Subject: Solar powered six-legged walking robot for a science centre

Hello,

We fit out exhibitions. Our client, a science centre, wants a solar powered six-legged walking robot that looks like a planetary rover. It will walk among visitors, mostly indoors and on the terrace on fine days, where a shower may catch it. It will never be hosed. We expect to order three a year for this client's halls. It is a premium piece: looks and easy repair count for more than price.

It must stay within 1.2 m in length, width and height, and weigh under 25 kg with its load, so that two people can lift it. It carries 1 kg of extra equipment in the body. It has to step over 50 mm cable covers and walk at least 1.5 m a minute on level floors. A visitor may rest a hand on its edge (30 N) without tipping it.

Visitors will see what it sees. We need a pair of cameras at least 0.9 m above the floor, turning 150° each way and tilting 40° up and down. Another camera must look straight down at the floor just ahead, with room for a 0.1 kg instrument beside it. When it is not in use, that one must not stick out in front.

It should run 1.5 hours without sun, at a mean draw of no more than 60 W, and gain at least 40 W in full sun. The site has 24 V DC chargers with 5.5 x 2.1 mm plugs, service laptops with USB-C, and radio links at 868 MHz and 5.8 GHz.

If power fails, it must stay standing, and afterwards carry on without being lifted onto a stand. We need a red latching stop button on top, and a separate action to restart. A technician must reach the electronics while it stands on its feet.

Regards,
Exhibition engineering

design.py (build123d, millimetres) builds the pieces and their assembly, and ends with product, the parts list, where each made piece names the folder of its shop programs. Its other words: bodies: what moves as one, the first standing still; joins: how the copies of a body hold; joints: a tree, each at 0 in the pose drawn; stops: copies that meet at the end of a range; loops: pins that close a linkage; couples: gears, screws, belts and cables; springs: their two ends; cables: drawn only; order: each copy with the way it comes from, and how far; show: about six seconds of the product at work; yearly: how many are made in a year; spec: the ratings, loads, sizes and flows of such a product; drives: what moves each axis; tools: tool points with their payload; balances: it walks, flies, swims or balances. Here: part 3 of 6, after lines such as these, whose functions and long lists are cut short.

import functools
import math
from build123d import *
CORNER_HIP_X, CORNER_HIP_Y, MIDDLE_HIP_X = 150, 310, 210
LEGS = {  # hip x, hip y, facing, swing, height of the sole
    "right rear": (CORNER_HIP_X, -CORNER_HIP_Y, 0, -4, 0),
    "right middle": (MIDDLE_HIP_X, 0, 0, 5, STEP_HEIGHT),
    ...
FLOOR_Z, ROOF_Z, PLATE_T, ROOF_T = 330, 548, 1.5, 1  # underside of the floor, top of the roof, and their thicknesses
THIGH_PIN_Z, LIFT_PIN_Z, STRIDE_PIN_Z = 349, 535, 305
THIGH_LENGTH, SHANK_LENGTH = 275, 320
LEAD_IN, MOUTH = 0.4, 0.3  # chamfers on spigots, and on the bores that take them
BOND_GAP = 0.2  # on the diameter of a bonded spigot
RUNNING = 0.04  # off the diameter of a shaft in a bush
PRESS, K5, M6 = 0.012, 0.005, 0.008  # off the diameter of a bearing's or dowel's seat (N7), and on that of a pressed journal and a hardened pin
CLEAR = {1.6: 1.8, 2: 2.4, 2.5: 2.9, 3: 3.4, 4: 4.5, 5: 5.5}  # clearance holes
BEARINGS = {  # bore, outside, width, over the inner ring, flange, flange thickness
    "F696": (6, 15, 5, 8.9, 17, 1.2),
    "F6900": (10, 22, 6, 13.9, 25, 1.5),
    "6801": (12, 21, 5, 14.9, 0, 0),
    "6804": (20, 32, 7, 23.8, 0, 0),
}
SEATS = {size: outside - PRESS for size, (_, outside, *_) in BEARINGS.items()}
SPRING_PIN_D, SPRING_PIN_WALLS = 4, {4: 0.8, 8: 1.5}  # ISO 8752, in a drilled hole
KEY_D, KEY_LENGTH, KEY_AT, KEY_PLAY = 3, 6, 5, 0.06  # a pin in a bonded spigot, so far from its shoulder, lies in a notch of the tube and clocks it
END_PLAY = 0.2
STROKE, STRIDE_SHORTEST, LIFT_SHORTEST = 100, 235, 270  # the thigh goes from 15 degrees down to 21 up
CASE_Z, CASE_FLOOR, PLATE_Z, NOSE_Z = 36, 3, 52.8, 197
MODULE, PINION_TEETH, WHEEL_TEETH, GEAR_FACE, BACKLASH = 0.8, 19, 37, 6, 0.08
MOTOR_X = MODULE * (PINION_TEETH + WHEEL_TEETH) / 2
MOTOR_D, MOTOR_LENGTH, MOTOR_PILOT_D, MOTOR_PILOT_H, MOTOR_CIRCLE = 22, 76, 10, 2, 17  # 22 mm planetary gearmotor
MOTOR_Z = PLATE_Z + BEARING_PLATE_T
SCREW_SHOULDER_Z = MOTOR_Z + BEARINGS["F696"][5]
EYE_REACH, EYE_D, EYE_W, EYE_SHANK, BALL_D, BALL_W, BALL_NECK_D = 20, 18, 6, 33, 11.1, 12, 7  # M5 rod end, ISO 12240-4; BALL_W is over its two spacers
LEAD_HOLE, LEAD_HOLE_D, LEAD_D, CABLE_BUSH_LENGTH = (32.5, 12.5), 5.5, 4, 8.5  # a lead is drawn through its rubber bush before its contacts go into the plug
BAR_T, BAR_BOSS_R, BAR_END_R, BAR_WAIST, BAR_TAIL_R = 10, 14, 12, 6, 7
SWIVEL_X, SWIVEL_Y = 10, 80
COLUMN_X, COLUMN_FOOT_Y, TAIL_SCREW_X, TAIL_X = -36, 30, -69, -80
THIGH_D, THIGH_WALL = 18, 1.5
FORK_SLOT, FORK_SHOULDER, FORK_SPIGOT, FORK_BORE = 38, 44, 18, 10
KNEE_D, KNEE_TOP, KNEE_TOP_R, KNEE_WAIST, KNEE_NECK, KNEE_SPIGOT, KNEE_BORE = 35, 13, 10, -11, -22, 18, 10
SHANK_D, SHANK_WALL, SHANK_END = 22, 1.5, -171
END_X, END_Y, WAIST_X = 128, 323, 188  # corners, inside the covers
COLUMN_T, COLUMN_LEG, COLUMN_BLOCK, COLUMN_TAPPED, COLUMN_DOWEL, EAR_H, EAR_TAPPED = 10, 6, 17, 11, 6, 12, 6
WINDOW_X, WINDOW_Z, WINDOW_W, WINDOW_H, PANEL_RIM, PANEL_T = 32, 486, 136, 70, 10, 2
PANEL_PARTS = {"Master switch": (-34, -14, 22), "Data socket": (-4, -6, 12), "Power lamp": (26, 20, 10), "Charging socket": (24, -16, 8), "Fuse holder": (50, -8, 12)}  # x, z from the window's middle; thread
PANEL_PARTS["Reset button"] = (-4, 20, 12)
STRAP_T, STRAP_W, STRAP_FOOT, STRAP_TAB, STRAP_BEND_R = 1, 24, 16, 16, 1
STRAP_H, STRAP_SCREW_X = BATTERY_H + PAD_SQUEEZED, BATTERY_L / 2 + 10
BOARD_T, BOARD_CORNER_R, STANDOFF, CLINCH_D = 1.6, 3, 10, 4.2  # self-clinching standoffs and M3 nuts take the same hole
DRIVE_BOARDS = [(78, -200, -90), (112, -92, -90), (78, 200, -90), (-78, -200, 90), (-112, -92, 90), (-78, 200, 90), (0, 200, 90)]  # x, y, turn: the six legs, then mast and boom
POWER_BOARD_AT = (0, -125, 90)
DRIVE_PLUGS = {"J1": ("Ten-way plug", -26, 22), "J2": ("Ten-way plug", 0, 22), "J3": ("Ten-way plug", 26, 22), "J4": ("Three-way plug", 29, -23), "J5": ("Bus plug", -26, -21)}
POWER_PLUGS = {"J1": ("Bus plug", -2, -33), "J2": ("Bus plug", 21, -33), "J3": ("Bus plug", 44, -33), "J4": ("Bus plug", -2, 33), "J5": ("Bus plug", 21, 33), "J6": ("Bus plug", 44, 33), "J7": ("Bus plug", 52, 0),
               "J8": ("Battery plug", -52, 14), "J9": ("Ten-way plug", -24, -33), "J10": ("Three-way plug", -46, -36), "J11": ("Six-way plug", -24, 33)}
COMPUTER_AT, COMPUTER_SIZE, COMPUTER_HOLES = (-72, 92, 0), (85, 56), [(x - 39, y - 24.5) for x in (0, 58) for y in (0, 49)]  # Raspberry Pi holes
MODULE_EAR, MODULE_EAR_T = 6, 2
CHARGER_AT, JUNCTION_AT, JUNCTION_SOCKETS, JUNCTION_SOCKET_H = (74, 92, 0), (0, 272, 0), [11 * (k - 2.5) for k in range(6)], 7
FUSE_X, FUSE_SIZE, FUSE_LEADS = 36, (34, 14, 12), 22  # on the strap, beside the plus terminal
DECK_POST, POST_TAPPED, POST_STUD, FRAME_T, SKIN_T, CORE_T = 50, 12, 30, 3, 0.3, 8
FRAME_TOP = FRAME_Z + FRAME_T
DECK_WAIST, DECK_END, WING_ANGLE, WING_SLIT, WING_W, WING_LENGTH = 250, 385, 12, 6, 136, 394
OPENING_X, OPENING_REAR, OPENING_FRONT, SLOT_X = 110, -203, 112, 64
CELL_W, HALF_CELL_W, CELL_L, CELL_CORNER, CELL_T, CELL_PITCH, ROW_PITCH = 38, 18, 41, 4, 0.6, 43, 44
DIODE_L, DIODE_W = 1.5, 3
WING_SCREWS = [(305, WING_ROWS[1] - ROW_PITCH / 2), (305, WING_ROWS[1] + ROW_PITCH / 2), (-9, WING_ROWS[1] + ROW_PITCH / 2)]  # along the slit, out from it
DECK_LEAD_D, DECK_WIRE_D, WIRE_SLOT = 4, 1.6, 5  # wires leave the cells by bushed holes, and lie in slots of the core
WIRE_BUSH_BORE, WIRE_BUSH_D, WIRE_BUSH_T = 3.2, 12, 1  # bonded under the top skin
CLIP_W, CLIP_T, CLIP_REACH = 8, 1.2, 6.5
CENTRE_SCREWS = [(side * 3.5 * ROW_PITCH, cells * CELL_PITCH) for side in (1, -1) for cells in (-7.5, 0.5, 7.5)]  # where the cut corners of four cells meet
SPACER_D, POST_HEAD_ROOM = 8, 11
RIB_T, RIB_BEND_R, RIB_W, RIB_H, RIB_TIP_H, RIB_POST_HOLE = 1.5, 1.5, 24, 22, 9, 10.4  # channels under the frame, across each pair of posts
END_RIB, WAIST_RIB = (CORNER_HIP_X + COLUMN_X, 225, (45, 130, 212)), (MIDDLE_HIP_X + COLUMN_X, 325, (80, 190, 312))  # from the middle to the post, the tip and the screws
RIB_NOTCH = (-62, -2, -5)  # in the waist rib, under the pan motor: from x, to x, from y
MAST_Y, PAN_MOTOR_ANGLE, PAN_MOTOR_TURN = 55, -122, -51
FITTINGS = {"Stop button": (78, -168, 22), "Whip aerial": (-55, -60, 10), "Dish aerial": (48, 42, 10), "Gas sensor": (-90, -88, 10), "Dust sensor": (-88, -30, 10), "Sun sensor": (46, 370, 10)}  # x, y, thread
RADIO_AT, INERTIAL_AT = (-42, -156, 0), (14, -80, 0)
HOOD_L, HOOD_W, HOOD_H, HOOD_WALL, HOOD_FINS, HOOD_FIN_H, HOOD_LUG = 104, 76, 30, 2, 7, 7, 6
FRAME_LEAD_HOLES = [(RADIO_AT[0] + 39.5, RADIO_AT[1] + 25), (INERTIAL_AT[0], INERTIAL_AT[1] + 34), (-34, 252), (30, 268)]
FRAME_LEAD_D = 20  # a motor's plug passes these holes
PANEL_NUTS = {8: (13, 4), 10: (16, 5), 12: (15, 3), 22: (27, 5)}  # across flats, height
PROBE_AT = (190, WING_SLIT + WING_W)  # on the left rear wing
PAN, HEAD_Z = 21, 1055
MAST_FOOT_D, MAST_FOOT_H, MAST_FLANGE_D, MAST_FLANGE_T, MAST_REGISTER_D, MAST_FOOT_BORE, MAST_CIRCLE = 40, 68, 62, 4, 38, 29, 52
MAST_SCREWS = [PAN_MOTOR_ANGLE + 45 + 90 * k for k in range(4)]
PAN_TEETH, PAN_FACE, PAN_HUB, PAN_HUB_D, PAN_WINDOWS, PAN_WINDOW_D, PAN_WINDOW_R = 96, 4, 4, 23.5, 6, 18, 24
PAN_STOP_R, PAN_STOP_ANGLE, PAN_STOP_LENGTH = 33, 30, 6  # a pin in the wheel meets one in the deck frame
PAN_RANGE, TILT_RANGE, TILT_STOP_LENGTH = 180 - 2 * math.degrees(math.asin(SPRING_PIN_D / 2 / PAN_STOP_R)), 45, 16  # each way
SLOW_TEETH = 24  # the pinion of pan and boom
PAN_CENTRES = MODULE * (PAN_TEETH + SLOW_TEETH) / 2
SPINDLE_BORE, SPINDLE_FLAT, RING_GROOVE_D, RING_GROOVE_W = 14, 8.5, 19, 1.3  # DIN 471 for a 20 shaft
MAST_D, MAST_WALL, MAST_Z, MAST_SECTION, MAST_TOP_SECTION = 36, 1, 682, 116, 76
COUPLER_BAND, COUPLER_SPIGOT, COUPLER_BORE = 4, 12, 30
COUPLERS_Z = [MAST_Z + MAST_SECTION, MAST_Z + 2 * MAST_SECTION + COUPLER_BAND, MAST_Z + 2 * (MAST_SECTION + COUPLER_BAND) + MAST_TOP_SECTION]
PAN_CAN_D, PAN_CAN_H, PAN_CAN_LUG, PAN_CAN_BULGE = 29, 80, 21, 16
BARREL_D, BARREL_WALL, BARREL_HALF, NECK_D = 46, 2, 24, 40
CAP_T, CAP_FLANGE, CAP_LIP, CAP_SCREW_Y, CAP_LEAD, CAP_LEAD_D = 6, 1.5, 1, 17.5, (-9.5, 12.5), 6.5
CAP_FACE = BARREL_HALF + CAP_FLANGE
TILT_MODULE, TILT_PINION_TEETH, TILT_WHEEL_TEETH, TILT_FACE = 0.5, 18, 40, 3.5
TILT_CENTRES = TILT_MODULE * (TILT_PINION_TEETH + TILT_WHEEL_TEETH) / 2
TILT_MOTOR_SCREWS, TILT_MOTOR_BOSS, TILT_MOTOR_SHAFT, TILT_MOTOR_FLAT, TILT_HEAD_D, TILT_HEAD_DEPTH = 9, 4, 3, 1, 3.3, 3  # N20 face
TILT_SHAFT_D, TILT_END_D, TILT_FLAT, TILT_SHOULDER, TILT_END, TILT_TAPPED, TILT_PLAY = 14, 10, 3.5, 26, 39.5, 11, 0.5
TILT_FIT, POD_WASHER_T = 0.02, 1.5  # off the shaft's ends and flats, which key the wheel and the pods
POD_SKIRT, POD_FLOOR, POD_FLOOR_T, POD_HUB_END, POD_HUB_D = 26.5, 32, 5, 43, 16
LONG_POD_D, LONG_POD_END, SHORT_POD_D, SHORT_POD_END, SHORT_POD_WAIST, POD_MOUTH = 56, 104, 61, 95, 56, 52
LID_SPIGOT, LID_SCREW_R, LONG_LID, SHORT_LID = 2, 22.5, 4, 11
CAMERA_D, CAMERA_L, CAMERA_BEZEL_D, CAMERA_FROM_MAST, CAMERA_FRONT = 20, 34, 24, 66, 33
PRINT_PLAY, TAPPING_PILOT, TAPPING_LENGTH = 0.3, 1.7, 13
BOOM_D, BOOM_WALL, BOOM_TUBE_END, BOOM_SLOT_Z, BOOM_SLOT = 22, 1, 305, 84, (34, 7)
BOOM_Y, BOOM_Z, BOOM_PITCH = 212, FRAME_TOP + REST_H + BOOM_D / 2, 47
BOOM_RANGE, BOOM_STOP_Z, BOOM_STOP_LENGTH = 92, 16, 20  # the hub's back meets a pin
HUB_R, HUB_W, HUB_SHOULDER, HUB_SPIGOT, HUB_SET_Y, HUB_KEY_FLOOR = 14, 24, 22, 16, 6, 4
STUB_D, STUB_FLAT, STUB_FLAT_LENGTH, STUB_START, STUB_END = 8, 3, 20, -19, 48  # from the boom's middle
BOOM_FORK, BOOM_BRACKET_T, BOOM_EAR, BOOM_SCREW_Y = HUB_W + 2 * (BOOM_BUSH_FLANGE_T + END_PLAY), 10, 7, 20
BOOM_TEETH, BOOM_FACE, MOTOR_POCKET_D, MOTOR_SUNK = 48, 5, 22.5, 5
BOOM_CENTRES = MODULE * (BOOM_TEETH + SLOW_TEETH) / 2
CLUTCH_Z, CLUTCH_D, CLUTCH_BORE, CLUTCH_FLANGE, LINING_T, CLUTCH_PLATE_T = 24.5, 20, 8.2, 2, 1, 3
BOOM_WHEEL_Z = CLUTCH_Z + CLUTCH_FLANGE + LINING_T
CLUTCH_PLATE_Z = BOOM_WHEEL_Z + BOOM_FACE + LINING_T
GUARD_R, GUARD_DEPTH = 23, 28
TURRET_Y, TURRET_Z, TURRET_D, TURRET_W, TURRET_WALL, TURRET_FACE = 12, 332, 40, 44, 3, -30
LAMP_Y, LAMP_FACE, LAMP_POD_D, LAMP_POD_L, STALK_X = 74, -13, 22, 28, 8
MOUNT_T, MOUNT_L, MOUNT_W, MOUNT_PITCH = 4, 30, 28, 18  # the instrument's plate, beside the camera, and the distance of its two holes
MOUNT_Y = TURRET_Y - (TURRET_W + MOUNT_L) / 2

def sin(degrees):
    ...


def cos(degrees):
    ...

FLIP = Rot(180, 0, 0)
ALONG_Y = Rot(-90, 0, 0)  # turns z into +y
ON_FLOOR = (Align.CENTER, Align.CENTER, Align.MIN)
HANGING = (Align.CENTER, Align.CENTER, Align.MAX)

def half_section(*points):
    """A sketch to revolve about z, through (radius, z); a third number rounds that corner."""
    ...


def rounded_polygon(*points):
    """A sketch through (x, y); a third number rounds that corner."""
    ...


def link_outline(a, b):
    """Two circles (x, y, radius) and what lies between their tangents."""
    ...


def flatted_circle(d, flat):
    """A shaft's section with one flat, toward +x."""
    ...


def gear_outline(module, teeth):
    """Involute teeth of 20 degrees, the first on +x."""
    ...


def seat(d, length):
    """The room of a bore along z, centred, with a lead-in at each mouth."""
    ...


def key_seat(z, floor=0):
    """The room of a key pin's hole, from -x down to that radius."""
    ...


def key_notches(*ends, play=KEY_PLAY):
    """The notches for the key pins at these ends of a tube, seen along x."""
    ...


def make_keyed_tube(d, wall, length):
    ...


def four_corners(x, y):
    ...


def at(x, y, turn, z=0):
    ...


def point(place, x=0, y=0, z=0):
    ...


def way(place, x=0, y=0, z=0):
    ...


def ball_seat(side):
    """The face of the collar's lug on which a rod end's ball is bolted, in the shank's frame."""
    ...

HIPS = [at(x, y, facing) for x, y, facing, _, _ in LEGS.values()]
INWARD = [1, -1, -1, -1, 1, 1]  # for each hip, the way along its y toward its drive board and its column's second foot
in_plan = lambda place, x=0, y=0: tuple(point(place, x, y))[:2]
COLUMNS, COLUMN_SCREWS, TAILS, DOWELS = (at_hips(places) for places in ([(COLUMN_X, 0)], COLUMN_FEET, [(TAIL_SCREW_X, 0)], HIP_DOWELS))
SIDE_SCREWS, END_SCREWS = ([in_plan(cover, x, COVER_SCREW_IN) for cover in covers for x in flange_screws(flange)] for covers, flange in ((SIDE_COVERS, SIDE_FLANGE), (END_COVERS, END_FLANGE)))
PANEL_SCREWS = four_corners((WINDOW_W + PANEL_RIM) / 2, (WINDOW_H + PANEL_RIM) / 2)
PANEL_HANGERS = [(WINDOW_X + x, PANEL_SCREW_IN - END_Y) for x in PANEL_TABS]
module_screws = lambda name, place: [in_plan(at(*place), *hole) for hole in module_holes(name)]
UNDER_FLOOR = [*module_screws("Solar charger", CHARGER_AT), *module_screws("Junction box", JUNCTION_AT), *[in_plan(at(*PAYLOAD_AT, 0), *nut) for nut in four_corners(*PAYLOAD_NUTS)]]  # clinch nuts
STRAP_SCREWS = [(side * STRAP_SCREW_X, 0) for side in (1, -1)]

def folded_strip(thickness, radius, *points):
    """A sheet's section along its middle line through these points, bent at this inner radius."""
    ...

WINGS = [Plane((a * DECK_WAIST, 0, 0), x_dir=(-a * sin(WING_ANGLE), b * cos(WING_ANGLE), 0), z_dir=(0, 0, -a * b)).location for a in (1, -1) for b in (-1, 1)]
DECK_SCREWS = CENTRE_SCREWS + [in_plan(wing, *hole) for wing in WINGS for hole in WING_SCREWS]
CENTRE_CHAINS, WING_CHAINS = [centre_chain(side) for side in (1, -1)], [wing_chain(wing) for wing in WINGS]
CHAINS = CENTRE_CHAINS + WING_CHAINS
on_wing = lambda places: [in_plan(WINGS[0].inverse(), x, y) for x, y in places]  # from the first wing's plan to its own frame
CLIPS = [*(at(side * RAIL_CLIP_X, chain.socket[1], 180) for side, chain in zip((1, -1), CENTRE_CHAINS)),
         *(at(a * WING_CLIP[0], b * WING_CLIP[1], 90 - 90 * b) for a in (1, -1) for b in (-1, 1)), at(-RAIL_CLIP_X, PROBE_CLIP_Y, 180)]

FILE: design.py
CLIP_SCREWS = [in_plan(clip, 0, -CLIP_REACH) for clip in CLIPS]
PAN_MOTOR_AT = (PAN_CENTRES * cos(PAN_MOTOR_ANGLE), MAST_Y + PAN_CENTRES * sin(PAN_MOTOR_ANGLE), PAN_MOTOR_ANGLE)
PAN_CAN_LUGS = [(0, side * PAN_CAN_LUG) for side in (1, -1)]
HOOD_LUGS = [(side * (HOOD_L / 2 + HOOD_LUG), 0) for side in (1, -1)]
BOOM_EARS = {-1: (-BOOM_SCREW_Y, BOOM_SCREW_Y), 1: (-BOOM_CENTRES - BOOM_SCREW_Y, BOOM_SCREW_Y)}  # the screws of the left and the right bracket, from the pivot
BOOM_SCREWS = [(side * (BOOM_FORK + BOOM_BRACKET_T) / 2, BOOM_Y + y) for side, ears in BOOM_EARS.items() for y in ears]
GUARD_LUGS = (-BOOM_CENTRES - HUB_R - HOOD_LUG, GUARD_R + HOOD_LUG)
GUARD_SCREWS = [(BOOM_FORK / 2 + BOOM_BRACKET_T + GUARD_DEPTH / 2, BOOM_Y + y) for y in GUARD_LUGS]
RIBS = [(END_RIB, -CORNER_HIP_Y), (END_RIB, CORNER_HIP_Y), (WAIST_RIB, 0)]
RIB_SCREWS = [(side * x, y) for (_, _, screws), y in RIBS for x in screws for side in (1, -1)]
MAST_SCREW_PLACES = [(MAST_CIRCLE / 2 * cos(a), MAST_Y + MAST_CIRCLE / 2 * sin(a)) for a in MAST_SCREWS]
FRAME_TAPPED = [*DECK_SCREWS, *RIB_SCREWS, *CLIP_SCREWS, *MAST_SCREW_PLACES, *BOOM_SCREWS, *GUARD_SCREWS, *module_screws("Radio modem", RADIO_AT), *module_screws("Inertial unit", INERTIAL_AT),
                *[in_plan(at(*RADIO_AT), *lug) for lug in HOOD_LUGS], *[in_plan(at(*PAN_MOTOR_AT), *lug) for lug in PAN_CAN_LUGS]]
PAN_MOTOR_SCREWS = [in_plan(at(*PAN_MOTOR_AT) * Rot(0, 0, PAN_MOTOR_TURN), 0, side * MOTOR_CIRCLE / 2) for side in (1, -1)]
FRAME_STOP = in_plan(at(0, MAST_Y, PAN_MOTOR_ANGLE + PAN_STOP_ANGLE + 180 - PAN), PAN_STOP_R)  # opposite the wheel's pin when the head looks ahead
PAN_LEAD = in_plan(at(*PAN_MOTOR_AT) * Rot(0, 0, PAN_MOTOR_TURN), LEAD_HOLE[0] - MOTOR_X, LEAD_HOLE[1])


def make_deck_frame():
    """Stands on the six deck posts. It shows in the deck's opening and slot, and has no window there; its ribbed arms carry the wings."""
    side, rail, strip, arm, tip, post = OPENING_X + 14, 108, SLOT_X + 4, 16, 292, CORNER_HIP_Y
    quarter = [(356, arm, 8), (190, arm, 12), (side, 38, 12), (side, post - arm, 12), (END_RIB[1], post - arm, 12), (tip, post - 1, 8), (tip, post + 18, 8)]
    right = [(x, -y, *r) for x, y, *r in quarter[::-1]] + quarter
    windows = [(-rail, arm - post, rail, OPENING_REAR - 7), *((x, OPENING_FRONT + 13, x + rail - strip, post - arm) for x in (strip, -rail))]
    sun_x, sun_y, _ = FITTINGS["Sun sensor"]
    with BuildPart() as frame:
        with BuildSketch():
            add(rounded_polygon(*right, *[(-x, *rest) for x, *rest in right[::-1]]))
            add(link_outline((sun_x, post, 12), (sun_x, sun_y, 15)))
            for x0, y0, x1, y1 in windows:
                with Locations((x0, y0)):
                    RectangleRounded(x1 - x0, y1 - y0, 10, align=Align.MIN, mode=Mode.SUBTRACT)
        extrude(amount=FRAME_T)
        for holes, d in ((COLUMNS, CLEAR[5]), (FRAME_TAPPED, 3), (FRAME_LEAD_HOLES, FRAME_LEAD_D), ([(0, MAST_Y)], MAST_REGISTER_D + 0.2), ([PAN_MOTOR_AT[:2]], MOTOR_PILOT_D), (PAN_MOTOR_SCREWS, CLEAR[2]),
                         ([PAN_LEAD], LEAD_HOLE_D), ([FRAME_STOP], SPRING_PIN_D), *(([(x, y)], thread + 0.3) for x, y, thread in FITTINGS.values())):
            with Locations(*holes):
                Hole(d / 2)
    return frame.part


def rib_holes(post, screws):
    with BuildSketch() as holes:
        for places, d in (([post], RIB_POST_HOLE), (screws, CLEAR[3])):
            with Locations(*[(side * x, 0) for x in places for side in (1, -1)]):
                Circle(d / 2)
    return holes.sketch


def rib_notch():
    start, end, edge = RIB_NOTCH
    with BuildSketch() as notch:
        with Locations((start, edge)):
            RectangleRounded(end - start, 3 * RIB_W, 4, align=Align.MIN)
    return notch.sketch


def make_rib(post, tip, screws):
    """It hangs under z = 0, and takes the bending of two arms so that their posts are only pushed or pulled.."""
    wall = (RIB_W - RIB_T) / 2
    half = [(post, -RIB_H), (tip, -RIB_TIP_H), (tip, 0)]
    with BuildPart() as rib:
        extrude(Plane.YZ * folded_strip(RIB_T, RIB_BEND_R, (-wall, -RIB_H), (-wall, -RIB_T / 2), (wall, -RIB_T / 2), (wall, -RIB_H)), amount=tip, both=True)
        extrude(Plane.XZ * rounded_polygon(*half, *[(-x, z) for x, z in half[::-1]]), amount=RIB_W, both=True, mode=Mode.INTERSECT)
        extrude(rib_holes(post, screws), amount=-RIB_T, mode=Mode.SUBTRACT)
    return rib.part


def make_end_rib():
    return make_rib(*END_RIB)


def make_waist_rib():
    with BuildPart() as rib:
        add(make_rib(*WAIST_RIB))
        extrude(rib_notch(), amount=-RIB_H, mode=Mode.SUBTRACT)
    return rib.part


def wire_slots(wires):
    """The ways of the wires through a core; they are filled with adhesive when the panel is bonded."""
    with BuildSketch() as slots:
        for wire in wires:
            for start, end in zip(wire, wire[1:]):
                add(link_outline((*start, WIRE_SLOT / 2), (*end, WIRE_SLOT / 2)))
    return slots.sketch


def centre_layer(thickness, screw_hole, lead_holes, over_posts, lead_hole=DECK_LEAD_D, wires=()):
    end_x = DECK_WAIST - DECK_END * math.tan(math.radians(WING_ANGLE))
    right = [(end_x, -DECK_END, 3), (DECK_WAIST, 0, 3), (end_x, DECK_END, 3), (SLOT_X, DECK_END, 3), (SLOT_X, OPENING_FRONT, 3), (OPENING_X, OPENING_FRONT, 3), (OPENING_X, OPENING_REAR, 3)]
    with BuildPart() as layer:
        extrude(rounded_polygon(*right, *[(-x, y, r) for x, y, r in right[::-1]]), amount=thickness, dir=(0, 0, 1))
        if wires:
            extrude(wire_slots(wires), amount=thickness, dir=(0, 0, 1), mode=Mode.SUBTRACT)
        for holes, d in ((CENTRE_SCREWS, screw_hole), (lead_holes, lead_hole), (COLUMNS * over_posts, POST_HEAD_ROOM)):
            if holes:
                with Locations(*holes):
                    Hole(d / 2)
    return layer.part


CENTRE_LEAD_HOLES = [hole for chain in CENTRE_CHAINS for hole in chain.holes]


def make_centre_top_skin():
    return centre_layer(SKIN_T, CLEAR[3], CENTRE_LEAD_HOLES, False)


def make_centre_core():
    return centre_layer(CORE_T, SPACER_D + BOND_GAP, CENTRE_LEAD_HOLES, True, WIRE_BUSH_D + 1, [wire for chain in CENTRE_CHAINS for wire in chain.wires])


def make_centre_bottom_skin():
    return centre_layer(SKIN_T, CLEAR[3], [chain.socket for chain in CENTRE_CHAINS], True)


def wing_sheet(thickness, screw_hole, lead_hole=DECK_LEAD_D, wires=()):
    mitre = lambda v: (2 - v * sin(WING_ANGLE)) / cos(WING_ANGLE)
    inner, outer = WING_SLIT, WING_SLIT + WING_W
    with BuildPart() as layer:
        extrude(rounded_polygon((mitre(inner), inner, 3), (WING_LENGTH, inner, 3), (WING_LENGTH, outer, 3), (mitre(outer), outer, 3)), amount=thickness, dir=(0, 0, 1))
        if wires:
            extrude(wire_slots(wires), amount=thickness, dir=(0, 0, 1), mode=Mode.SUBTRACT)
        with Locations(*WING_SCREWS):
            Hole(screw_hole / 2)
        with Locations(*on_wing(WING_CHAINS[0].holes)):
            Hole(lead_hole / 2)
    return layer.part


def make_wing_skin():
    """Top and bottom are alike; underneath, the outer lead hole vents the core."""
    return wing_sheet(SKIN_T, CLEAR[3])


def make_wing_core():
    return wing_sheet(CORE_T, SPACER_D + BOND_GAP, WIRE_BUSH_D + 1, [on_wing(wire) for wire in WING_CHAINS[0].wires])


def make_cell_string(width, count):
    """Cells in series along x, with the marked plus end at +x, each with a bypass diode beside its tab ribbon, laminated between an insulating backing and a clear film. All are one flat piece"""
    with BuildPart() as string:
        with BuildSketch() as cells:
            with GridLocations(CELL_PITCH, 0, count, 1):
                Rectangle(CELL_L, width)
            chamfer(cells.vertices(), CELL_CORNER)
            Rectangle(count * CELL_PITCH, 2)
            with Locations(((CELL_L + DIODE_L) / 2, DIODE_W)), GridLocations(CELL_PITCH, 0, count, 1):
                Rectangle(DIODE_L, DIODE_W)
        extrude(amount=CELL_T)
    return string.part


def make_radio_hood():
    """Finned cover over the radio modem."""
    with BuildPart() as hood:
        with BuildSketch():
            RectangleRounded(HOOD_L, HOOD_W, 8)
        extrude(amount=HOOD_H)
        chamfer(hood.faces().sort_by(Axis.Z)[-1].edges(), 2)
        with BuildSketch():
            SlotCenterToCenter(HOOD_L + 2 * HOOD_LUG, 11)
        extrude(amount=MODULE_EAR_T)
        with BuildSketch(Plane.XY.offset(HOOD_H)):
            with Locations((14, 0)), GridLocations(9, 0, HOOD_FINS, 1):
                SlotOverall(HOOD_W - 14, 2.5, rotation=90)
        extrude(amount=HOOD_FIN_H)
        with Locations(*[(-33, side * 17, HOOD_H) for side in (1, -1)]):
            Cone(13, 10, 2 * HOOD_FIN_H, align=ON_FLOOR)
        with Locations(*[(-33, side * 17, HOOD_H - HOOD_WALL) for side in (1, -1)]):
            Cone(11, 8, 2 * HOOD_FIN_H, align=ON_FLOOR, mode=Mode.SUBTRACT)
        with BuildSketch():
            RectangleRounded(HOOD_L - 2 * HOOD_WALL, HOOD_W - 2 * HOOD_WALL, 8 - HOOD_WALL)
        extrude(amount=HOOD_H - HOOD_WALL, mode=Mode.SUBTRACT)
        with Locations(*HOOD_LUGS):
            Hole(CLEAR[3] / 2)
    return hood.part


# ================================================================ Mast and head


def mast_foot_section():
    bore, width, low = SEATS["6804"], BEARINGS["6804"][2], -FRAME_T
    return half_section((bore / 2, low + MOUTH), (bore / 2 + MOUTH, low), (MAST_REGISTER_D / 2 - LEAD_IN, low), (MAST_REGISTER_D / 2, low + LEAD_IN), (MAST_REGISTER_D / 2, 0), (MAST_FLANGE_D / 2, 0), (MAST_FLANGE_D / 2, MAST_FLANGE_T), (MAST_FOOT_D / 2, MAST_FLANGE_T),
                        (MAST_FOOT_D / 2, MAST_FLANGE_T + 8), (MAST_D / 2, MAST_FLANGE_T + 14), (MAST_D / 2, MAST_FOOT_H), (bore / 2 + MOUTH, MAST_FOOT_H), (bore / 2, MAST_FOOT_H - MOUTH), (bore / 2, MAST_FOOT_H - width), (MAST_FOOT_BORE / 2, MAST_FOOT_H - width),
                        (MAST_FOOT_BORE / 2, low + width), (bore / 2, low + width))


def make_mast_foot():
    with BuildPart() as foot:
        revolve(mast_foot_section())
        with PolarLocations(MAST_CIRCLE / 2, len(MAST_SCREWS), 45):
            Hole(CLEAR[3] / 2)
    return foot.part


MAST_SPIGOT_D = MAST_D - 2 * MAST_WALL - BOND_GAP
PAN_WHEEL_Z = -FRAME_T - PAN_HUB - PAN_FACE
SPINDLE_END = PAN_WHEEL_Z - RING_GROOVE_W - 2


def spindle_section():
    journal, _, width, *_ = BEARINGS["6804"]
    r, top, groove = (journal - RUNNING / 2) / 2, MAST_Z - FRAME_TOP, PAN_WHEEL_Z - END_PLAY / 2
    return half_section((SPINDLE_BORE / 2, SPINDLE_END), (r - LEAD_IN, SPINDLE_END), (r, SPINDLE_END + LEAD_IN), (r, groove - RING_GROOVE_W), (RING_GROOVE_D / 2, groove - RING_GROOVE_W), (RING_GROOVE_D / 2, groove), (r, groove),
                        (r, MAST_FOOT_H - width - 1), ((journal + K5) / 2, MAST_FOOT_H - width), ((journal + K5) / 2, MAST_FOOT_H), (PAN_HUB_D / 2, MAST_FOOT_H), (PAN_HUB_D / 2, MAST_FOOT_H + 1), (MAST_D / 2, MAST_FOOT_H + 1), (MAST_D / 2, top), (MAST_SPIGOT_D / 2, top),
                        (MAST_SPIGOT_D / 2, top + COUPLER_SPIGOT + 4 - LEAD_IN), (MAST_SPIGOT_D / 2 - LEAD_IN, top + COUPLER_SPIGOT + 4), (COUPLER_BORE / 2, top + COUPLER_SPIGOT + 4), (COUPLER_BORE / 2, top + 8), (SPINDLE_BORE / 2, top))


def make_mast_spindle():
    """Hollow for the head's cables, in the mast foot's frame.."""
    with BuildPart() as spindle:
        revolve(spindle_section())
        with Locations((SPINDLE_FLAT, 0, -FRAME_T)):
            Box(MAST_D, MAST_D, MAST_D, align=(Align.MIN, Align.CENTER, Align.MAX), mode=Mode.SUBTRACT)
        add(key_seat(MAST_Z - FRAME_TOP + KEY_AT), mode=Mode.SUBTRACT)
    return spindle.part

def make_pan_wheel():
    with BuildPart() as wheel:
        extrude(gear_outline(MODULE, PAN_TEETH), amount=PAN_FACE)
        Cylinder(PAN_HUB_D / 2, PAN_FACE + PAN_HUB, align=ON_FLOOR)
        extrude(flatted_circle(BEARINGS["6804"][0] + RUNNING, SPINDLE_FLAT + RUNNING / 2), amount=PAN_FACE + PAN_HUB, mode=Mode.SUBTRACT)
        with PolarLocations(PAN_WINDOW_R, PAN_WINDOWS):
            Hole(PAN_WINDOW_D / 2)
        with PolarLocations(PAN_STOP_R, 1, PAN_STOP_ANGLE):
            Hole(SPRING_PIN_D / 2)
    return wheel.part


def make_pan_motor_can():
    """Its bulge covers the motor's lead."""
    outline = lambda inset: link_outline((0, 0, PAN_CAN_D / 2 - inset), (PAN_CAN_BULGE, 0, 8 - inset))
    with BuildPart() as can:
        extrude(outline(0), amount=PAN_CAN_H, dir=(0, 0, 1))
        fillet(can.faces().sort_by(Axis.Z)[-1].edges(), 3)
        with BuildSketch():
            SlotCenterToCenter(2 * PAN_CAN_LUG, 9, rotation=90)
        extrude(amount=MODULE_EAR_T)
        extrude(outline(HOOD_WALL), amount=PAN_CAN_H - 2.5, dir=(0, 0, 1), mode=Mode.SUBTRACT)
        with Locations(*PAN_CAN_LUGS):
            Hole(CLEAR[3] / 2)
    return can.part


def make_mast_tube():
    return make_keyed_tube(MAST_D, MAST_WALL, MAST_SECTION)


def make_mast_top_tube():
    return make_keyed_tube(MAST_D, MAST_WALL, MAST_TOP_SECTION)


def coupler_section():
    r, low, high = MAST_SPIGOT_D / 2, -COUPLER_SPIGOT, COUPLER_BAND + COUPLER_SPIGOT
    return half_section((COUPLER_BORE / 2, low), (r - LEAD_IN, low), (r, low + LEAD_IN), (r, 0), (MAST_D / 2, 0), (MAST_D / 2, COUPLER_BAND), (r, COUPLER_BAND), (r, high - LEAD_IN), (r - LEAD_IN, high), (COUPLER_BORE / 2, high))


COUPLER_KEYS = (-KEY_AT, COUPLER_BAND + KEY_AT)


def make_mast_coupler():
    """Bonded into two lengths of the mast; its band shows as a seam."""
    with BuildPart() as coupler:
        revolve(coupler_section())
        for z in COUPLER_KEYS:
            add(key_seat(z), mode=Mode.SUBTRACT)
    return coupler.part


def make_head_barrel():
    """The T on the mast. The origin is on the tilt axis, which is x."""
    neck, inside, rib_end = HEAD_Z - COUPLERS_Z[-1] - COUPLER_BAND, BARREL_D / 2 - BARREL_WALL, CAP_FACE - CAP_T
    with BuildPart() as barrel:
        Cylinder(BARREL_D / 2, 2 * BARREL_HALF, rotation=(0, 90, 0))
        Cylinder(NECK_D / 2, neck, align=HANGING)
        Cylinder(inside, 2 * BARREL_HALF, rotation=(0, 90, 0), mode=Mode.SUBTRACT)
        Cylinder((MAST_SPIGOT_D + PRINT_PLAY) / 2, neck, align=HANGING, mode=Mode.SUBTRACT)
        with Locations(*[Pos(x, y, 0) * Rot(0, 90, 0) for x, y in four_corners(rib_end - 4.5, CAP_SCREW_Y + 1)]):
            Cylinder(3.8, 9)
        with Locations(*[Pos(x, y, 0) * Rot(0, 90, 0) for x, y in four_corners(rib_end - 4.5, CAP_SCREW_Y)]):
            Cylinder(TAPPING_PILOT / 2, 9, mode=Mode.SUBTRACT)
        extrude(Rot(0, 0, PAN_MOTOR_ANGLE - PAN) * key_notches(-neck, play=PRINT_PLAY), amount=-NECK_D, mode=Mode.SUBTRACT)
    return barrel.part


def barrel_cap_section():
    bore, r, lip = SEATS["6801"], BARREL_D / 2 - BARREL_WALL - PRINT_PLAY / 2, 9
    return half_section((bore / 2, MOUTH - CAP_T), (bore / 2 + MOUTH, -CAP_T), (r - LEAD_IN, -CAP_T), (r, LEAD_IN - CAP_T), (r, -CAP_FLANGE), (BARREL_D / 2, -CAP_FLANGE), (BARREL_D / 2, 0), (lip, 0), (lip, -CAP_LIP), (bore / 2, -CAP_LIP))


def make_barrel_cap():
    """Seats a tilt bearing."""
    with BuildPart() as cap:
        revolve(barrel_cap_section())
        with Locations((TILT_CENTRES, 0)):
            Hole(TILT_MOTOR_BOSS / 2)
        with Locations(*[(TILT_CENTRES, side * TILT_MOTOR_SCREWS / 2) for side in (1, -1)]):
            CounterBoreHole(CLEAR[1.6] / 2, TILT_HEAD_D / 2, TILT_HEAD_DEPTH)
        with Locations((0, CAP_SCREW_Y), (0, -CAP_SCREW_Y)):
            Hole(CLEAR[2] / 2)
        with Locations(CAP_LEAD, (CAP_LEAD[0], -CAP_LEAD[1])):
            Hole(CAP_LEAD_D / 2)
    return cap.part


def tilt_shaft_section():
    journal, inner = BEARINGS["6801"][0] / 2 - 0.005, CAP_FACE - CAP_T - TILT_PLAY / 2
    r = (TILT_END_D - TILT_FIT) / 2
    half = [(TILT_SHAFT_D / 2, inner), (journal, inner), (journal, TILT_SHOULDER - LEAD_IN), (journal - LEAD_IN, TILT_SHOULDER), (r, TILT_SHOULDER), (r, TILT_END - LEAD_IN), (r - LEAD_IN, TILT_END),
            (2, TILT_END), (2, TILT_END - TILT_TAPPED), (1.65, TILT_END - TILT_TAPPED), (1.65, TILT_END - TILT_TAPPED - 2), (0, TILT_END - TILT_TAPPED - 3)]
    return half_section(*half, *[(x, -z) for x, z in half[::-1]])


def make_tilt_shaft():
    """Joins the two pods, which its flats key.."""
    with BuildPart() as shaft:
        revolve(tilt_shaft_section())
        with Locations(*[(TILT_FLAT, 0, side * (TILT_SHOULDER + 10)) for side in (1, -1)]):
            Box(TILT_END_D, TILT_END_D, 20, align=(Align.MIN, Align.CENTER, Align.CENTER), mode=Mode.SUBTRACT)
    return shaft.part


def make_tilt_wheel():
    with BuildPart() as wheel:
        extrude(gear_outline(TILT_MODULE, TILT_WHEEL_TEETH), amount=TILT_FACE)
        extrude(flatted_circle(TILT_END_D, TILT_FLAT + TILT_FIT), amount=TILT_FACE, mode=Mode.SUBTRACT)
    return wheel.part


def make_tilt_pinion():
    with BuildPart() as pinion:
        extrude(gear_outline(TILT_MODULE, TILT_PINION_TEETH), amount=TILT_FACE)
        extrude(flatted_circle(TILT_MOTOR_SHAFT + RUNNING, TILT_MOTOR_FLAT + RUNNING / 2), amount=TILT_FACE, mode=Mode.SUBTRACT)
    return pinion.part


def pod_slot(radius, middle, each_way, width):
    """A curved slot in a pod's floor."""
    with BuildSketch(Plane.XY.offset(POD_FLOOR)) as slot:
        with BuildLine() as swing:
            CenterArc((0, 0), radius, middle - each_way, 2 * each_way)
        SlotArc(swing.edges()[0], width)
    return slot.sketch


def make_pod(outside, end, hub_start, front):
    """A camera pod about z, from its outline. x is up, and the lens looks along front times y. Its hub is broached as the tilt wheel is."""
    skirt = BARREL_D / 2 - BARREL_WALL
    lens = Pos(0, 0, CAMERA_FROM_MAST) * Rot(-90 * front, 0, 0)
    with BuildPart() as pod:
        revolve(half_section((skirt, POD_SKIRT), *outside, (POD_MOUTH / 2, end), (POD_MOUTH / 2, POD_HUB_END), (skirt, POD_FLOOR + POD_FLOOR_T), (POD_HUB_D / 2, POD_FLOOR + POD_FLOOR_T), (POD_HUB_D / 2, POD_HUB_END), (0, POD_HUB_END),
                             (0, hub_start), (POD_HUB_D / 2, hub_start), (POD_HUB_D / 2, POD_FLOOR), (skirt, POD_FLOOR)))
        with Locations(lens * Pos(0, 0, CAMERA_FRONT)):
            Cylinder(CAMERA_BEZEL_D / 2 + 1, 14, align=HANGING)
            Cylinder((CAMERA_D + PRINT_PLAY) / 2, 15, align=HANGING, mode=Mode.SUBTRACT)
        with Locations(*[(side * (LID_SCREW_R + 1), 0, end - LID_SPIGOT) for side in (1, -1)]):
            Cylinder(3.8, 11, align=HANGING)
        with Locations(*[(side * LID_SCREW_R, 0, end - LID_SPIGOT) for side in (1, -1)]):
            Cylinder(TAPPING_PILOT / 2, 11, align=HANGING, mode=Mode.SUBTRACT)
        extrude(flatted_circle(TILT_END_D, TILT_FLAT + TILT_FIT), amount=POD_HUB_END, mode=Mode.SUBTRACT)
        lead = math.degrees(math.atan2(-front * CAP_LEAD[1], CAP_LEAD[0]))
        extrude(pod_slot(math.hypot(*CAP_LEAD), lead, TILT_RANGE, 7), amount=POD_FLOOR_T, dir=(0, 0, 1), mode=Mode.SUBTRACT)
    return pod.part


def make_long_pod():
    r = LONG_POD_D / 2
    return make_pod([(r, POD_SKIRT, 2), (r, LONG_POD_END)], LONG_POD_END, TILT_SHOULDER + TILT_FACE, -1)


def make_short_pod():
    """The ends of a second slot stop the tilt."""
    neck, r, waist = BARREL_D / 2, SHORT_POD_D / 2, SHORT_POD_WAIST / 2
    outside = [(neck, POD_SKIRT), (neck, POD_FLOOR + 1), (r, POD_HUB_END - 2, 3), (r, 58, 4), (waist, 63, 4), (waist, 69, 4), (r, 74, 4), (r, SHORT_POD_END - 5, 4), (waist, SHORT_POD_END)]
    with BuildPart() as pod:
        add(make_pod(outside, SHORT_POD_END, TILT_SHOULDER, 1))
        extrude(pod_slot(TILT_CENTRES, 0, TILT_RANGE - math.degrees(PRINT_PLAY / TILT_CENTRES), SPRING_PIN_D + 2 * PRINT_PLAY), amount=POD_FLOOR_T, dir=(0, 0, 1), mode=Mode.SUBTRACT)
    return pod.part


def make_lid(*crown):
    r = (POD_MOUTH - PRINT_PLAY) / 2
    with BuildPart() as lid:
        revolve(half_section((0, 0), (r - 7, 0), (r - 7, -LID_SPIGOT), (r - LEAD_IN, -LID_SPIGOT), (r, LEAD_IN - LID_SPIGOT), (r, 0), *crown))
        with Locations(*[(side * LID_SCREW_R, 0, 1) for side in (1, -1)]):
            Cylinder(2.5, SHORT_LID, align=ON_FLOOR, mode=Mode.SUBTRACT)
            Hole(CLEAR[2] / 2)
    return lid.part


def make_long_pod_lid():
    return make_lid((LONG_POD_D / 2, 0), (LONG_POD_D / 2, LONG_LID, 2), (0, LONG_LID))


def make_short_pod_lid():
    return make_lid((SHORT_POD_WAIST / 2, 0), (SHORT_POD_WAIST / 2, 2), (12, 5), (9, SHORT_LID, 2), (0, SHORT_LID))


# ================================================================ Boom

PIVOT_H = BOOM_Z - FRAME_TOP
BRACKET_MOTOR = (-BOOM_CENTRES, PIVOT_H)
BRACKET_MOTOR_SCREWS = [(side * MOTOR_CIRCLE / 2 - BOOM_CENTRES, PIVOT_H) for side in (1, -1)]
BOOM_STOP_OFF = HUB_R + SPRING_PIN_D / 2
BOOM_STOP = (BOOM_STOP_Z * cos(BOOM_RANGE) - BOOM_STOP_OFF * sin(BOOM_RANGE), PIVOT_H + BOOM_STOP_Z * sin(BOOM_RANGE) + BOOM_STOP_OFF * cos(BOOM_RANGE))


def make_bracket(rear, front):
    """A bush's bearer between two screws. y is up, and z = 0 is its inner face."""
    side = lambda screw, way: [(screw + way * 5, 0), (screw + way * 5, BOOM_EAR, 1), (screw - way * (BOOM_SCREW_Y - HUB_R), BOOM_EAR, 2), (screw - way * (BOOM_SCREW_Y - HUB_R), PIVOT_H)]
    with BuildPart() as bracket:
        with BuildSketch():
            add(rounded_polygon(*side(front, 1), *side(rear, -1)[::-1]))
            with Locations(((rear + front) / 2, PIVOT_H)):
                SlotOverall(front - rear - 2 * (BOOM_SCREW_Y - HUB_R), 2 * HUB_R)
        extrude(amount=BOOM_BRACKET_T)
        with Locations((0, PIVOT_H, BOOM_BRACKET_T / 2)):
            add(seat(MOTOR_PILOT_D, BOOM_BRACKET_T), mode=Mode.SUBTRACT)
        with Locations(*[Pos(x, 0, BOOM_BRACKET_T / 2) * ALONG_Y for x in (rear, front)]):
            Hole(CLEAR[3] / 2)
    return bracket.part


def make_boom_bracket():
    return make_bracket(*BOOM_EARS[-1])


def make_boom_motor_bracket():
    """The right bracket carries the upper stop too, and the motor, which lies across the deck's slot and shades no cell."""
    with BuildPart() as bracket:
        add(make_bracket(*BOOM_EARS[1]))
        with Locations(BOOM_STOP):
            Cylinder(SPRING_PIN_D + 1, BOOM_BRACKET_T, align=ON_FLOOR)
            Hole(SPRING_PIN_D / 2)
        with Locations(BRACKET_MOTOR):
            Cylinder(MOTOR_POCKET_D / 2, MOTOR_SUNK, align=ON_FLOOR, mode=Mode.SUBTRACT)
            Hole(MOTOR_PILOT_D / 2)
        with Locations(*BRACKET_MOTOR_SCREWS):
            Hole(CLEAR[2] / 2)
    return bracket.part


def stub_section():
    r, back = (STUB_D - RUNNING) / 2, CLUTCH_Z + CLUTCH_FLANGE
    return half_section((0, STUB_START), (r - LEAD_IN, STUB_START), (r, STUB_START + LEAD_IN), (r, CLUTCH_Z), (CLUTCH_D / 2, CLUTCH_Z), (CLUTCH_D / 2, back), (r, back), (r, STUB_END - 0.8), (r - 0.8, STUB_END), (0, STUB_END))


STUB_FLATS = [(-STUB_FLAT_LENGTH / 2, STUB_FLAT_LENGTH / 2), (CLUTCH_PLATE_Z - LINING_T / 2, STUB_END)]


def make_boom_journal():
    """Runs in both brackets. The hub's set screws bear on one flat, and the other keys the clutch plate.."""
    with BuildPart() as journal:
        revolve(stub_section())
        for start, end in STUB_FLATS:
            with Locations((STUB_FLAT, 0, start)):
                Box(STUB_D, STUB_D, end - start, align=(Align.MIN, Align.CENTER, Align.MIN), mode=Mode.SUBTRACT)
    return journal.part


def make_boom_wheel():
    """It is pinched between the clutch's linings, and slips on the journal when the boom is knocked.."""
    with BuildPart() as wheel:
        extrude(gear_outline(MODULE, BOOM_TEETH), amount=BOOM_FACE)
        Hole(STUB_D / 2)
    return wheel.part


def make_clutch_plate():
    with BuildPart() as plate:
        Cylinder(CLUTCH_D / 2, CLUTCH_PLATE_T, align=ON_FLOOR)
        extrude(flatted_circle(CLUTCH_BORE, STUB_FLAT + (CLUTCH_BORE - STUB_D) / 2), amount=CLUTCH_PLATE_T, mode=Mode.SUBTRACT)
    return plate.part


def guard_outline(inset):
    with BuildSketch() as outline:
        add(link_outline((0, PIVOT_H, GUARD_R - inset), (*BRACKET_MOTOR, HUB_R - inset)))
        with Locations((inset - BOOM_CENTRES - HUB_R, 0)):
            Rectangle(BOOM_CENTRES + HUB_R + GUARD_R - 2 * inset, PIVOT_H, align=Align.MIN)
    return outline.sketch


def make_boom_guard():
    """Covers gears and clutch. y is up, and z = 0 lies on the right bracket.."""
    with BuildPart() as guard:
        with BuildSketch(Plane.XZ):
            with Locations((sum(GUARD_LUGS) / 2, GUARD_DEPTH / 2)):
                SlotCenterToCenter(GUARD_LUGS[1] - GUARD_LUGS[0], 11)
            with Locations(*[(x, GUARD_DEPTH / 2) for x in GUARD_LUGS]):
                Circle(CLEAR[3] / 2, mode=Mode.SUBTRACT)
        extrude(amount=-MODULE_EAR_T)
        extrude(guard_outline(0), amount=GUARD_DEPTH, dir=(0, 0, 1))
        extrude(guard_outline(HOOD_WALL), amount=GUARD_DEPTH - HOOD_WALL, dir=(0, 0, 1), mode=Mode.SUBTRACT)
    return guard.part


BOOM_SPIGOT_D = BOOM_D - 2 * BOOM_WALL - BOND_GAP


def make_boom_hub():
    """Two set screws hold it on its journal."""
    with BuildPart() as hub:
        with BuildSketch(Plane.XZ):
            Circle(HUB_R)
            Rectangle(2 * HUB_R, HUB_SHOULDER, align=(Align.CENTER, Align.MIN))
        extrude(amount=HUB_W / 2, both=True)
        Cylinder(BOOM_SPIGOT_D / 2, HUB_SHOULDER + HUB_SPIGOT, align=ON_FLOOR)
        chamfer(hub.faces().sort_by(Axis.Z)[-1].edges(), LEAD_IN)
        with Locations(Plane.XZ):
            add(seat(STUB_D, HUB_W), mode=Mode.SUBTRACT)
        with Locations(*[Pos(0, side * HUB_SET_Y, 0) * Rot(0, 90, 0) for side in (1, -1)]):
            Cylinder(1.5, HUB_R, align=ON_FLOOR, mode=Mode.SUBTRACT)
        add(key_seat(HUB_SHOULDER + KEY_AT, HUB_KEY_FLOOR), mode=Mode.SUBTRACT)
    return hub.part


def boom_slot():
    with BuildSketch(Plane.XZ) as slot:
        with Locations((0, BOOM_SLOT_Z)):
            SlotOverall(*BOOM_SLOT, rotation=90)
    return slot.sketch


def make_boom_tube():
    """In the boom's frame; the camera's cable leaves by the slot."""
    with BuildPart() as tube:
        with Locations((0, 0, HUB_SHOULDER)):
            add(make_keyed_tube(BOOM_D, BOOM_WALL, BOOM_TUBE_END - HUB_SHOULDER))
        extrude(boom_slot(), amount=-BOOM_D, mode=Mode.SUBTRACT)
    return tube.part


BOOM_CAMERA, BOOM_LAMP = (Pos(x, y, TURRET_Z) * Rot(0, -90, 0) for x, y in ((TURRET_FACE, TURRET_Y), (LAMP_FACE, LAMP_Y)))  # in the boom's frame


def make_boom_head():
    """Holds the ground camera and, on a stalk, its lamp; both look straight down when the boom is level. A plate on the other side takes an instrument. In the boom's frame."""
    spigot, low = BOOM_D / 2 - BOOM_WALL - PRINT_PLAY / 2, BOOM_TUBE_END - HUB_SPIGOT
    turret, stalk = Pos(0, TURRET_Y, TURRET_Z) * ALONG_Y, Pos(STALK_X, TURRET_Y, TURRET_Z) * ALONG_Y
    with BuildPart() as housing:
        with Locations(turret):
            Cylinder(TURRET_D / 2, TURRET_W)
        fillet(housing.edges().filter_by(GeomType.CIRCLE), 5)
        revolve(half_section((0, low), (spigot - LEAD_IN, low), (spigot, low + LEAD_IN), (spigot, BOOM_TUBE_END), (BOOM_D / 2, BOOM_TUBE_END), (BOOM_D / 2, BOOM_TUBE_END + 4), (9, BOOM_TUBE_END + 7), (9, TURRET_Z), (0, TURRET_Z)))
        with Locations(Pos(0, 0, BOOM_TUBE_END - KEY_AT) * Rot(0, -90, 0)):
            Cylinder((KEY_D - PRINT_PLAY) / 2, BOOM_D / 2 - 0.2, align=ON_FLOOR)
        with Locations(BOOM_CAMERA):
            Cylinder(CAMERA_BEZEL_D / 2 + 1, -TURRET_FACE, align=HANGING)
            Cylinder((CAMERA_D + PRINT_PLAY) / 2, -TURRET_FACE, align=HANGING, mode=Mode.SUBTRACT)
        with Locations(stalk):
            Cylinder(5, LAMP_Y - TURRET_Y, align=ON_FLOOR)
        with Locations(BOOM_LAMP):
            Cylinder(LAMP_POD_D / 2, LAMP_POD_L, align=HANGING)
            Cylinder(7 + PRINT_PLAY / 2, LAMP_POD_L - 2, align=HANGING, mode=Mode.SUBTRACT)
        with Locations(stalk):
            Cylinder(2.5, LAMP_Y - TURRET_Y, align=ON_FLOOR, mode=Mode.SUBTRACT)
        with Locations(turret):
            Cylinder(TURRET_D / 2 - TURRET_WALL, TURRET_W - 2 * TURRET_WALL, mode=Mode.SUBTRACT)
        with Locations((0, 0, low)):
            Cylinder(6.5, TURRET_Z - low, align=ON_FLOOR, mode=Mode.SUBTRACT)
        with Locations((0, MOUNT_Y - MOUNT_L / 2, TURRET_Z)):
            Box(MOUNT_T, MOUNT_L + 2, MOUNT_W, align=(Align.CENTER, Align.MIN, Align.CENTER))
        with Locations(*[Pos(0, MOUNT_Y + side * MOUNT_PITCH / 2, TURRET_Z) * Rot(0, 90, 0) for side in (1, -1)]):
            Cylinder(CLEAR[3] / 2, 2 * MOUNT_T, mode=Mode.SUBTRACT)
    return housing.part


# ================================================================ Where the links stand


def link_frame(start, end):
    """z from start toward end, x as nearly up as it can be, y along the level pin."""
    along = (end - start).normalized()
    return Plane(start, x_dir=Vector(0, 0, 1) - along * along.Z, z_dir=along).location


class Actuator:
    """A screw actuator between its rear pin and its rod end's ball."""

    def __init__(self, name, number, pin, ball, shortest):
        self.name, self.number, self.shortest = name, number, shortest
        self.case, self.ball = link_frame(pin, ball.position), ball
        self.out = (ball.position - pin).length - shortest
        self.rod = self.case * Pos(0, 0, self.out)
        self.motor = self.case * Pos(MOTOR_X, 0, MOTOR_Z)
        self.shaft = self.motor * Rot(0, 0, 180 + 180 / PINION_TEETH)
        reach = ball.position - pin
        self.swivel = Pos(pin) * Rot(0, 0, math.degrees(math.atan2(reach.Y, reach.X)))


class Leg:
    """A leg's links, placed from its swing and the height of its sole, with the shank upright."""

    def __init__(self, name, number, pose=None):
        facing, (swing, sole) = LEGS[name][2], pose or LEGS[name][3:]
        self.name, self.number, self.hip = name, number, HIPS[number - 1]
        self.post = self.hip * Pos(0, 0, THIGH_PIN_Z) * Rot(0, 0, swing)
        rise = sole + SHANK_LENGTH - THIGH_PIN_Z
        self.shank = self.post * Pos(math.sqrt(THIGH_LENGTH**2 - rise**2), 0, rise)
        self.thigh = link_frame(self.post.position, self.shank.position)
        self.lift = Actuator(f"{name} lift", 3 * number - 2, point(self.hip, z=LIFT_PIN_Z), self.shank * ALONG_Y, LIFT_SHORTEST)
        fore = 1 if facing == 0 else -1
        self.strides = [Actuator(f"{name} {label} stride", 3 * number - 1 + k, point(self.hip, SWIVEL_X, side * SWIVEL_Y, STRIDE_PIN_Z), self.shank * ball_seat(side).offset(BALL_W / 2).location, STRIDE_SHORTEST)
                        for k, (label, side) in enumerate((("fore", fore), ("aft", -fore)))]


legs = [Leg(name, k + 1) for k, name in enumerate(LEGS)]
actuators = [a for leg in legs for a in (leg.lift, *leg.strides)]
strides = [a for leg in legs for a in leg.strides]
FORKS = [a.case for a in actuators]  # all that turn on a fork pin
KNEES = [leg.thigh * Pos(0, 0, THIGH_LENGTH) for leg in legs]
SCREW_BEARINGS = [a.case * place for a in actuators for place in (Pos(0, 0, PLATE_Z - BEARINGS["F696"][5]), Pos(0, 0, SCREW_SHOULDER_Z) * FLIP)]
HIP_BEARINGS = [hip * place for hip in HIPS for place in (Pos(0, 0, FLOOR_Z + BEARINGS["F6900"][5]) * FLIP, Pos(0, 0, ROOF_Z - BEARINGS["F6900"][5]))]
handed = lambda z: [hip * Pos(0, 0, z + BAR_T / 2) * Rot(90 - 90 * side, 0, 0) * Pos(0, 0, -BAR_T / 2) for hip, side in zip(HIPS, INWARD)]  # a hip bar or bracket
HIP_FORKS, THIGH_FORKS = [leg.thigh for leg in legs], [knee * FLIP for knee in KNEES]

FLOOR_TOP, BOARD_Z = FLOOR_Z + PLATE_T, FLOOR_Z + STANDOFF
drive_boards, power_board = [at(*place, BOARD_Z) for place in DRIVE_BOARDS], at(*POWER_BOARD_AT, BOARD_Z)
computer, charger, junction = at(*COMPUTER_AT, BOARD_Z), at(*CHARGER_AT, FLOOR_TOP), at(*JUNCTION_AT, FLOOR_TOP)
panel = Pos(WINDOW_X, -END_Y, WINDOW_Z) * Rot(90, 0, 0)  # the service panel's face, with z pointing out
battery_fuse = Pos(FUSE_X, 0, FLOOR_TOP + STRAP_H + STRAP_T)
CLINCH_NUTS = {"Floor plate-1": [Pos(x, y, FLOOR_TOP) for x, y in SIDE_SCREWS + END_SCREWS] + [Pos(x, y, FLOOR_Z) * FLIP for x, y in UNDER_FLOOR],
               "Roof plate-1": [Pos(x, y, ROOF_Z - ROOF_T) * FLIP for x, y in SIDE_SCREWS], "Battery strap-1": [Pos(x, y, FLOOR_TOP + STRAP_T) for x, y in STRAP_SCREWS],
               "Service panel-1": [panel * Pos(x, y, -PANEL_T) * FLIP for x, y in PANEL_SCREWS] + [Pos(x, y, ROOF_Z - ROOF_T - PANEL_T) * FLIP for x, y in PANEL_HANGERS]}
columns = [hip * Plane((COLUMN_X, 0, FLOOR_TOP), x_dir=(0, side, 0), z_dir=(side, 0, 0)).location * Pos(0, 0, -COLUMN_T / 2) for hip, side in zip(HIPS, INWARD)]
radio, inertial = at(*RADIO_AT, FRAME_TOP), at(*INERTIAL_AT, FRAME_TOP)
MODULE_PLACES = {"Solar charger": charger, "Junction box": junction, "Radio modem": radio, "Inertial unit": inertial}
BOARDS = [*((f"Drive board-{leg.number}", board, DRIVE_PLUGS) for leg, board in zip(legs, drive_boards)), ("Mast board-1", drive_boards[-1], DRIVE_PLUGS), ("Power board-1", power_board, POWER_PLUGS)]
plugs_of = lambda kind: [(name, board * Pos(x, y, BOARD_T)) for name, board, plugs in BOARDS for what, x, y in plugs.values() if what == kind]
on_panel = {name: panel * Pos(x, z) for name, (x, z, _) in PANEL_PARTS.items()}
on_frame = {name: Pos(x, y, FRAME_TOP) for name, (x, y, _) in FITTINGS.items()}
NUTS = {thread: [(name, on_panel[name] * Pos(0, 0, -PANEL_T) * FLIP) for name in PANEL_PARTS if PANEL_PARTS[name][2] == thread]
        + [(name, on_frame[name] * Pos(0, 0, -FRAME_T) * FLIP) for name in FITTINGS if FITTINGS[name][2] == thread] for thread in PANEL_NUTS}


def wing_layer(wing, z, thickness):
    """A flat layer of a wing, which is turned over for the mirrored ones."""
    return wing * (Pos(0, 0, z) if way(wing, z=1).Z > 0 else Pos(0, 0, -z - thickness))


STRING_NAMES = {(CELL_W, 2): "Short string", (CELL_W, 4): "Rear string", (CELL_W, 6): "Front string", (CELL_W, 9): "Wing string", (CELL_W, 11): "Side string", (CELL_W, 17): "Long string", (HALF_CELL_W, 2): "Half-cell string"}
CHAIN_SKINS = 2 * ["Centre top skin-1"] + [f"Wing skin-{2 * k + 2}" for k in range(len(WINGS))]
STRINGS = {name: [(skin, string.place) for skin, chain in zip(CHAIN_SKINS, CHAINS) for run in chain.runs for string in run if string.kind == kind] for kind, name in STRING_NAMES.items()}
solar_sockets = [at(*chain.socket, 180 * (chain.socket[0] > 0), FRAME_TOP) for chain in CHAINS]
strings = lambda width, count: placed(make_cell_string(width, count), [place for _, place in STRINGS[STRING_NAMES[width, count]]])
probe = at(*tuple(point(WINGS[2], *PROBE_AT))[:2], 180 + WING_ANGLE, FRAME_TOP)

mast_foot = at(0, MAST_Y, PAN_MOTOR_ANGLE, FRAME_TOP)  # x points to the pan motor
pan_motor = mast_foot * Pos(PAN_CENTRES, 0, 0) * Rot(0, 0, PAN_MOTOR_TURN)
pan_shaft = mast_foot * Pos(PAN_CENTRES, 0, 0) * Rot(0, 0, 180 / SLOW_TEETH)
on_mast = lambda z: mast_foot * Pos(0, 0, z - FRAME_TOP)
MAST_BEARINGS = [mast_foot * Pos(0, 0, z) for z in (-FRAME_T, MAST_FOOT_H - BEARINGS["6804"][2])]
head = at(0, MAST_Y, PAN, HEAD_Z)  # the lenses look along its y
head_ends = [head * Plane((0, 0, 0), x_dir=(0, 0, 1), z_dir=(side, 0, 0)).location for side in (1, -1)]  # right, left: z out along the tilt axis, x up
tilt_motor = head_ends[0] * Pos(TILT_CENTRES, 0, CAP_FACE - CAP_T)
tilt_shaft = tilt_motor * Rot(0, 0, 180 / TILT_PINION_TEETH + 180)
CABLE_BUSHES = [*(a.case * Pos(*LEAD_HOLE, MOTOR_Z) for a in actuators), Pos(*PAN_LEAD, FRAME_TOP)]
head_cameras = [head * Pos(side * CAMERA_FROM_MAST, CAMERA_FRONT, 0) * ALONG_Y for side in (1, -1)]
boom = link_frame(Vector(0, BOOM_Y, BOOM_Z), Vector(0, BOOM_Y + cos(BOOM_PITCH), BOOM_Z + sin(BOOM_PITCH)))  # its y is the product's +x
boom_brackets = [Plane((side * BOOM_FORK / 2, BOOM_Y, FRAME_TOP), x_dir=(0, side, 0), z_dir=(side, 0, 0)).location for side in (-1, 1)]  # left, right
hub_ends = [boom * Rot(-90 * side, 0, 0) * Pos(0, 0, HUB_W / 2) for side in (-1, 1)]  # z out along the pivot
boom_journal = boom * ALONG_Y  # z along the pivot, toward the clutch
boom_wheel = Plane((BOOM_WHEEL_Z, BOOM_Y, BOOM_Z), x_dir=(0, -1, 0), z_dir=(1, 0, 0)).location  # x points to the motor
boom_motor = Plane((BOOM_FORK / 2 + MOTOR_SUNK, BOOM_Y - BOOM_CENTRES, BOOM_Z), x_dir=(0, 0, 1), z_dir=(-1, 0, 0)).location
boom_shaft = boom_motor * Rot(0, 0, 180 / SLOW_TEETH)
boom_camera, boom_lamp = boom * BOOM_CAMERA, boom * BOOM_LAMP
KEYED = [*((f"{name}-{k + 1}", fork * Pos(0, 0, FORK_SHOULDER + KEY_AT), THIGH_D) for name, forks in (("Hip fork", HIP_FORKS), ("Thigh fork", THIGH_FORKS)) for k, fork in enumerate(forks)),
         *((f"Knee-{leg.number}", leg.shank * Pos(0, 0, KNEE_NECK - KEY_AT), SHANK_D) for leg in legs),
         ("Mast spindle-1", on_mast(MAST_Z + KEY_AT), MAST_D), *((f"Mast coupler-{k + 1}", on_mast(z + key), MAST_D) for k, z in enumerate(COUPLERS_Z) for key in COUPLER_KEYS),
         ("Boom hub-1", boom * Pos(0, 0, HUB_SHOULDER + KEY_AT), BOOM_D)]  # each key pin's holder, its place on the axis, and the tube's outside
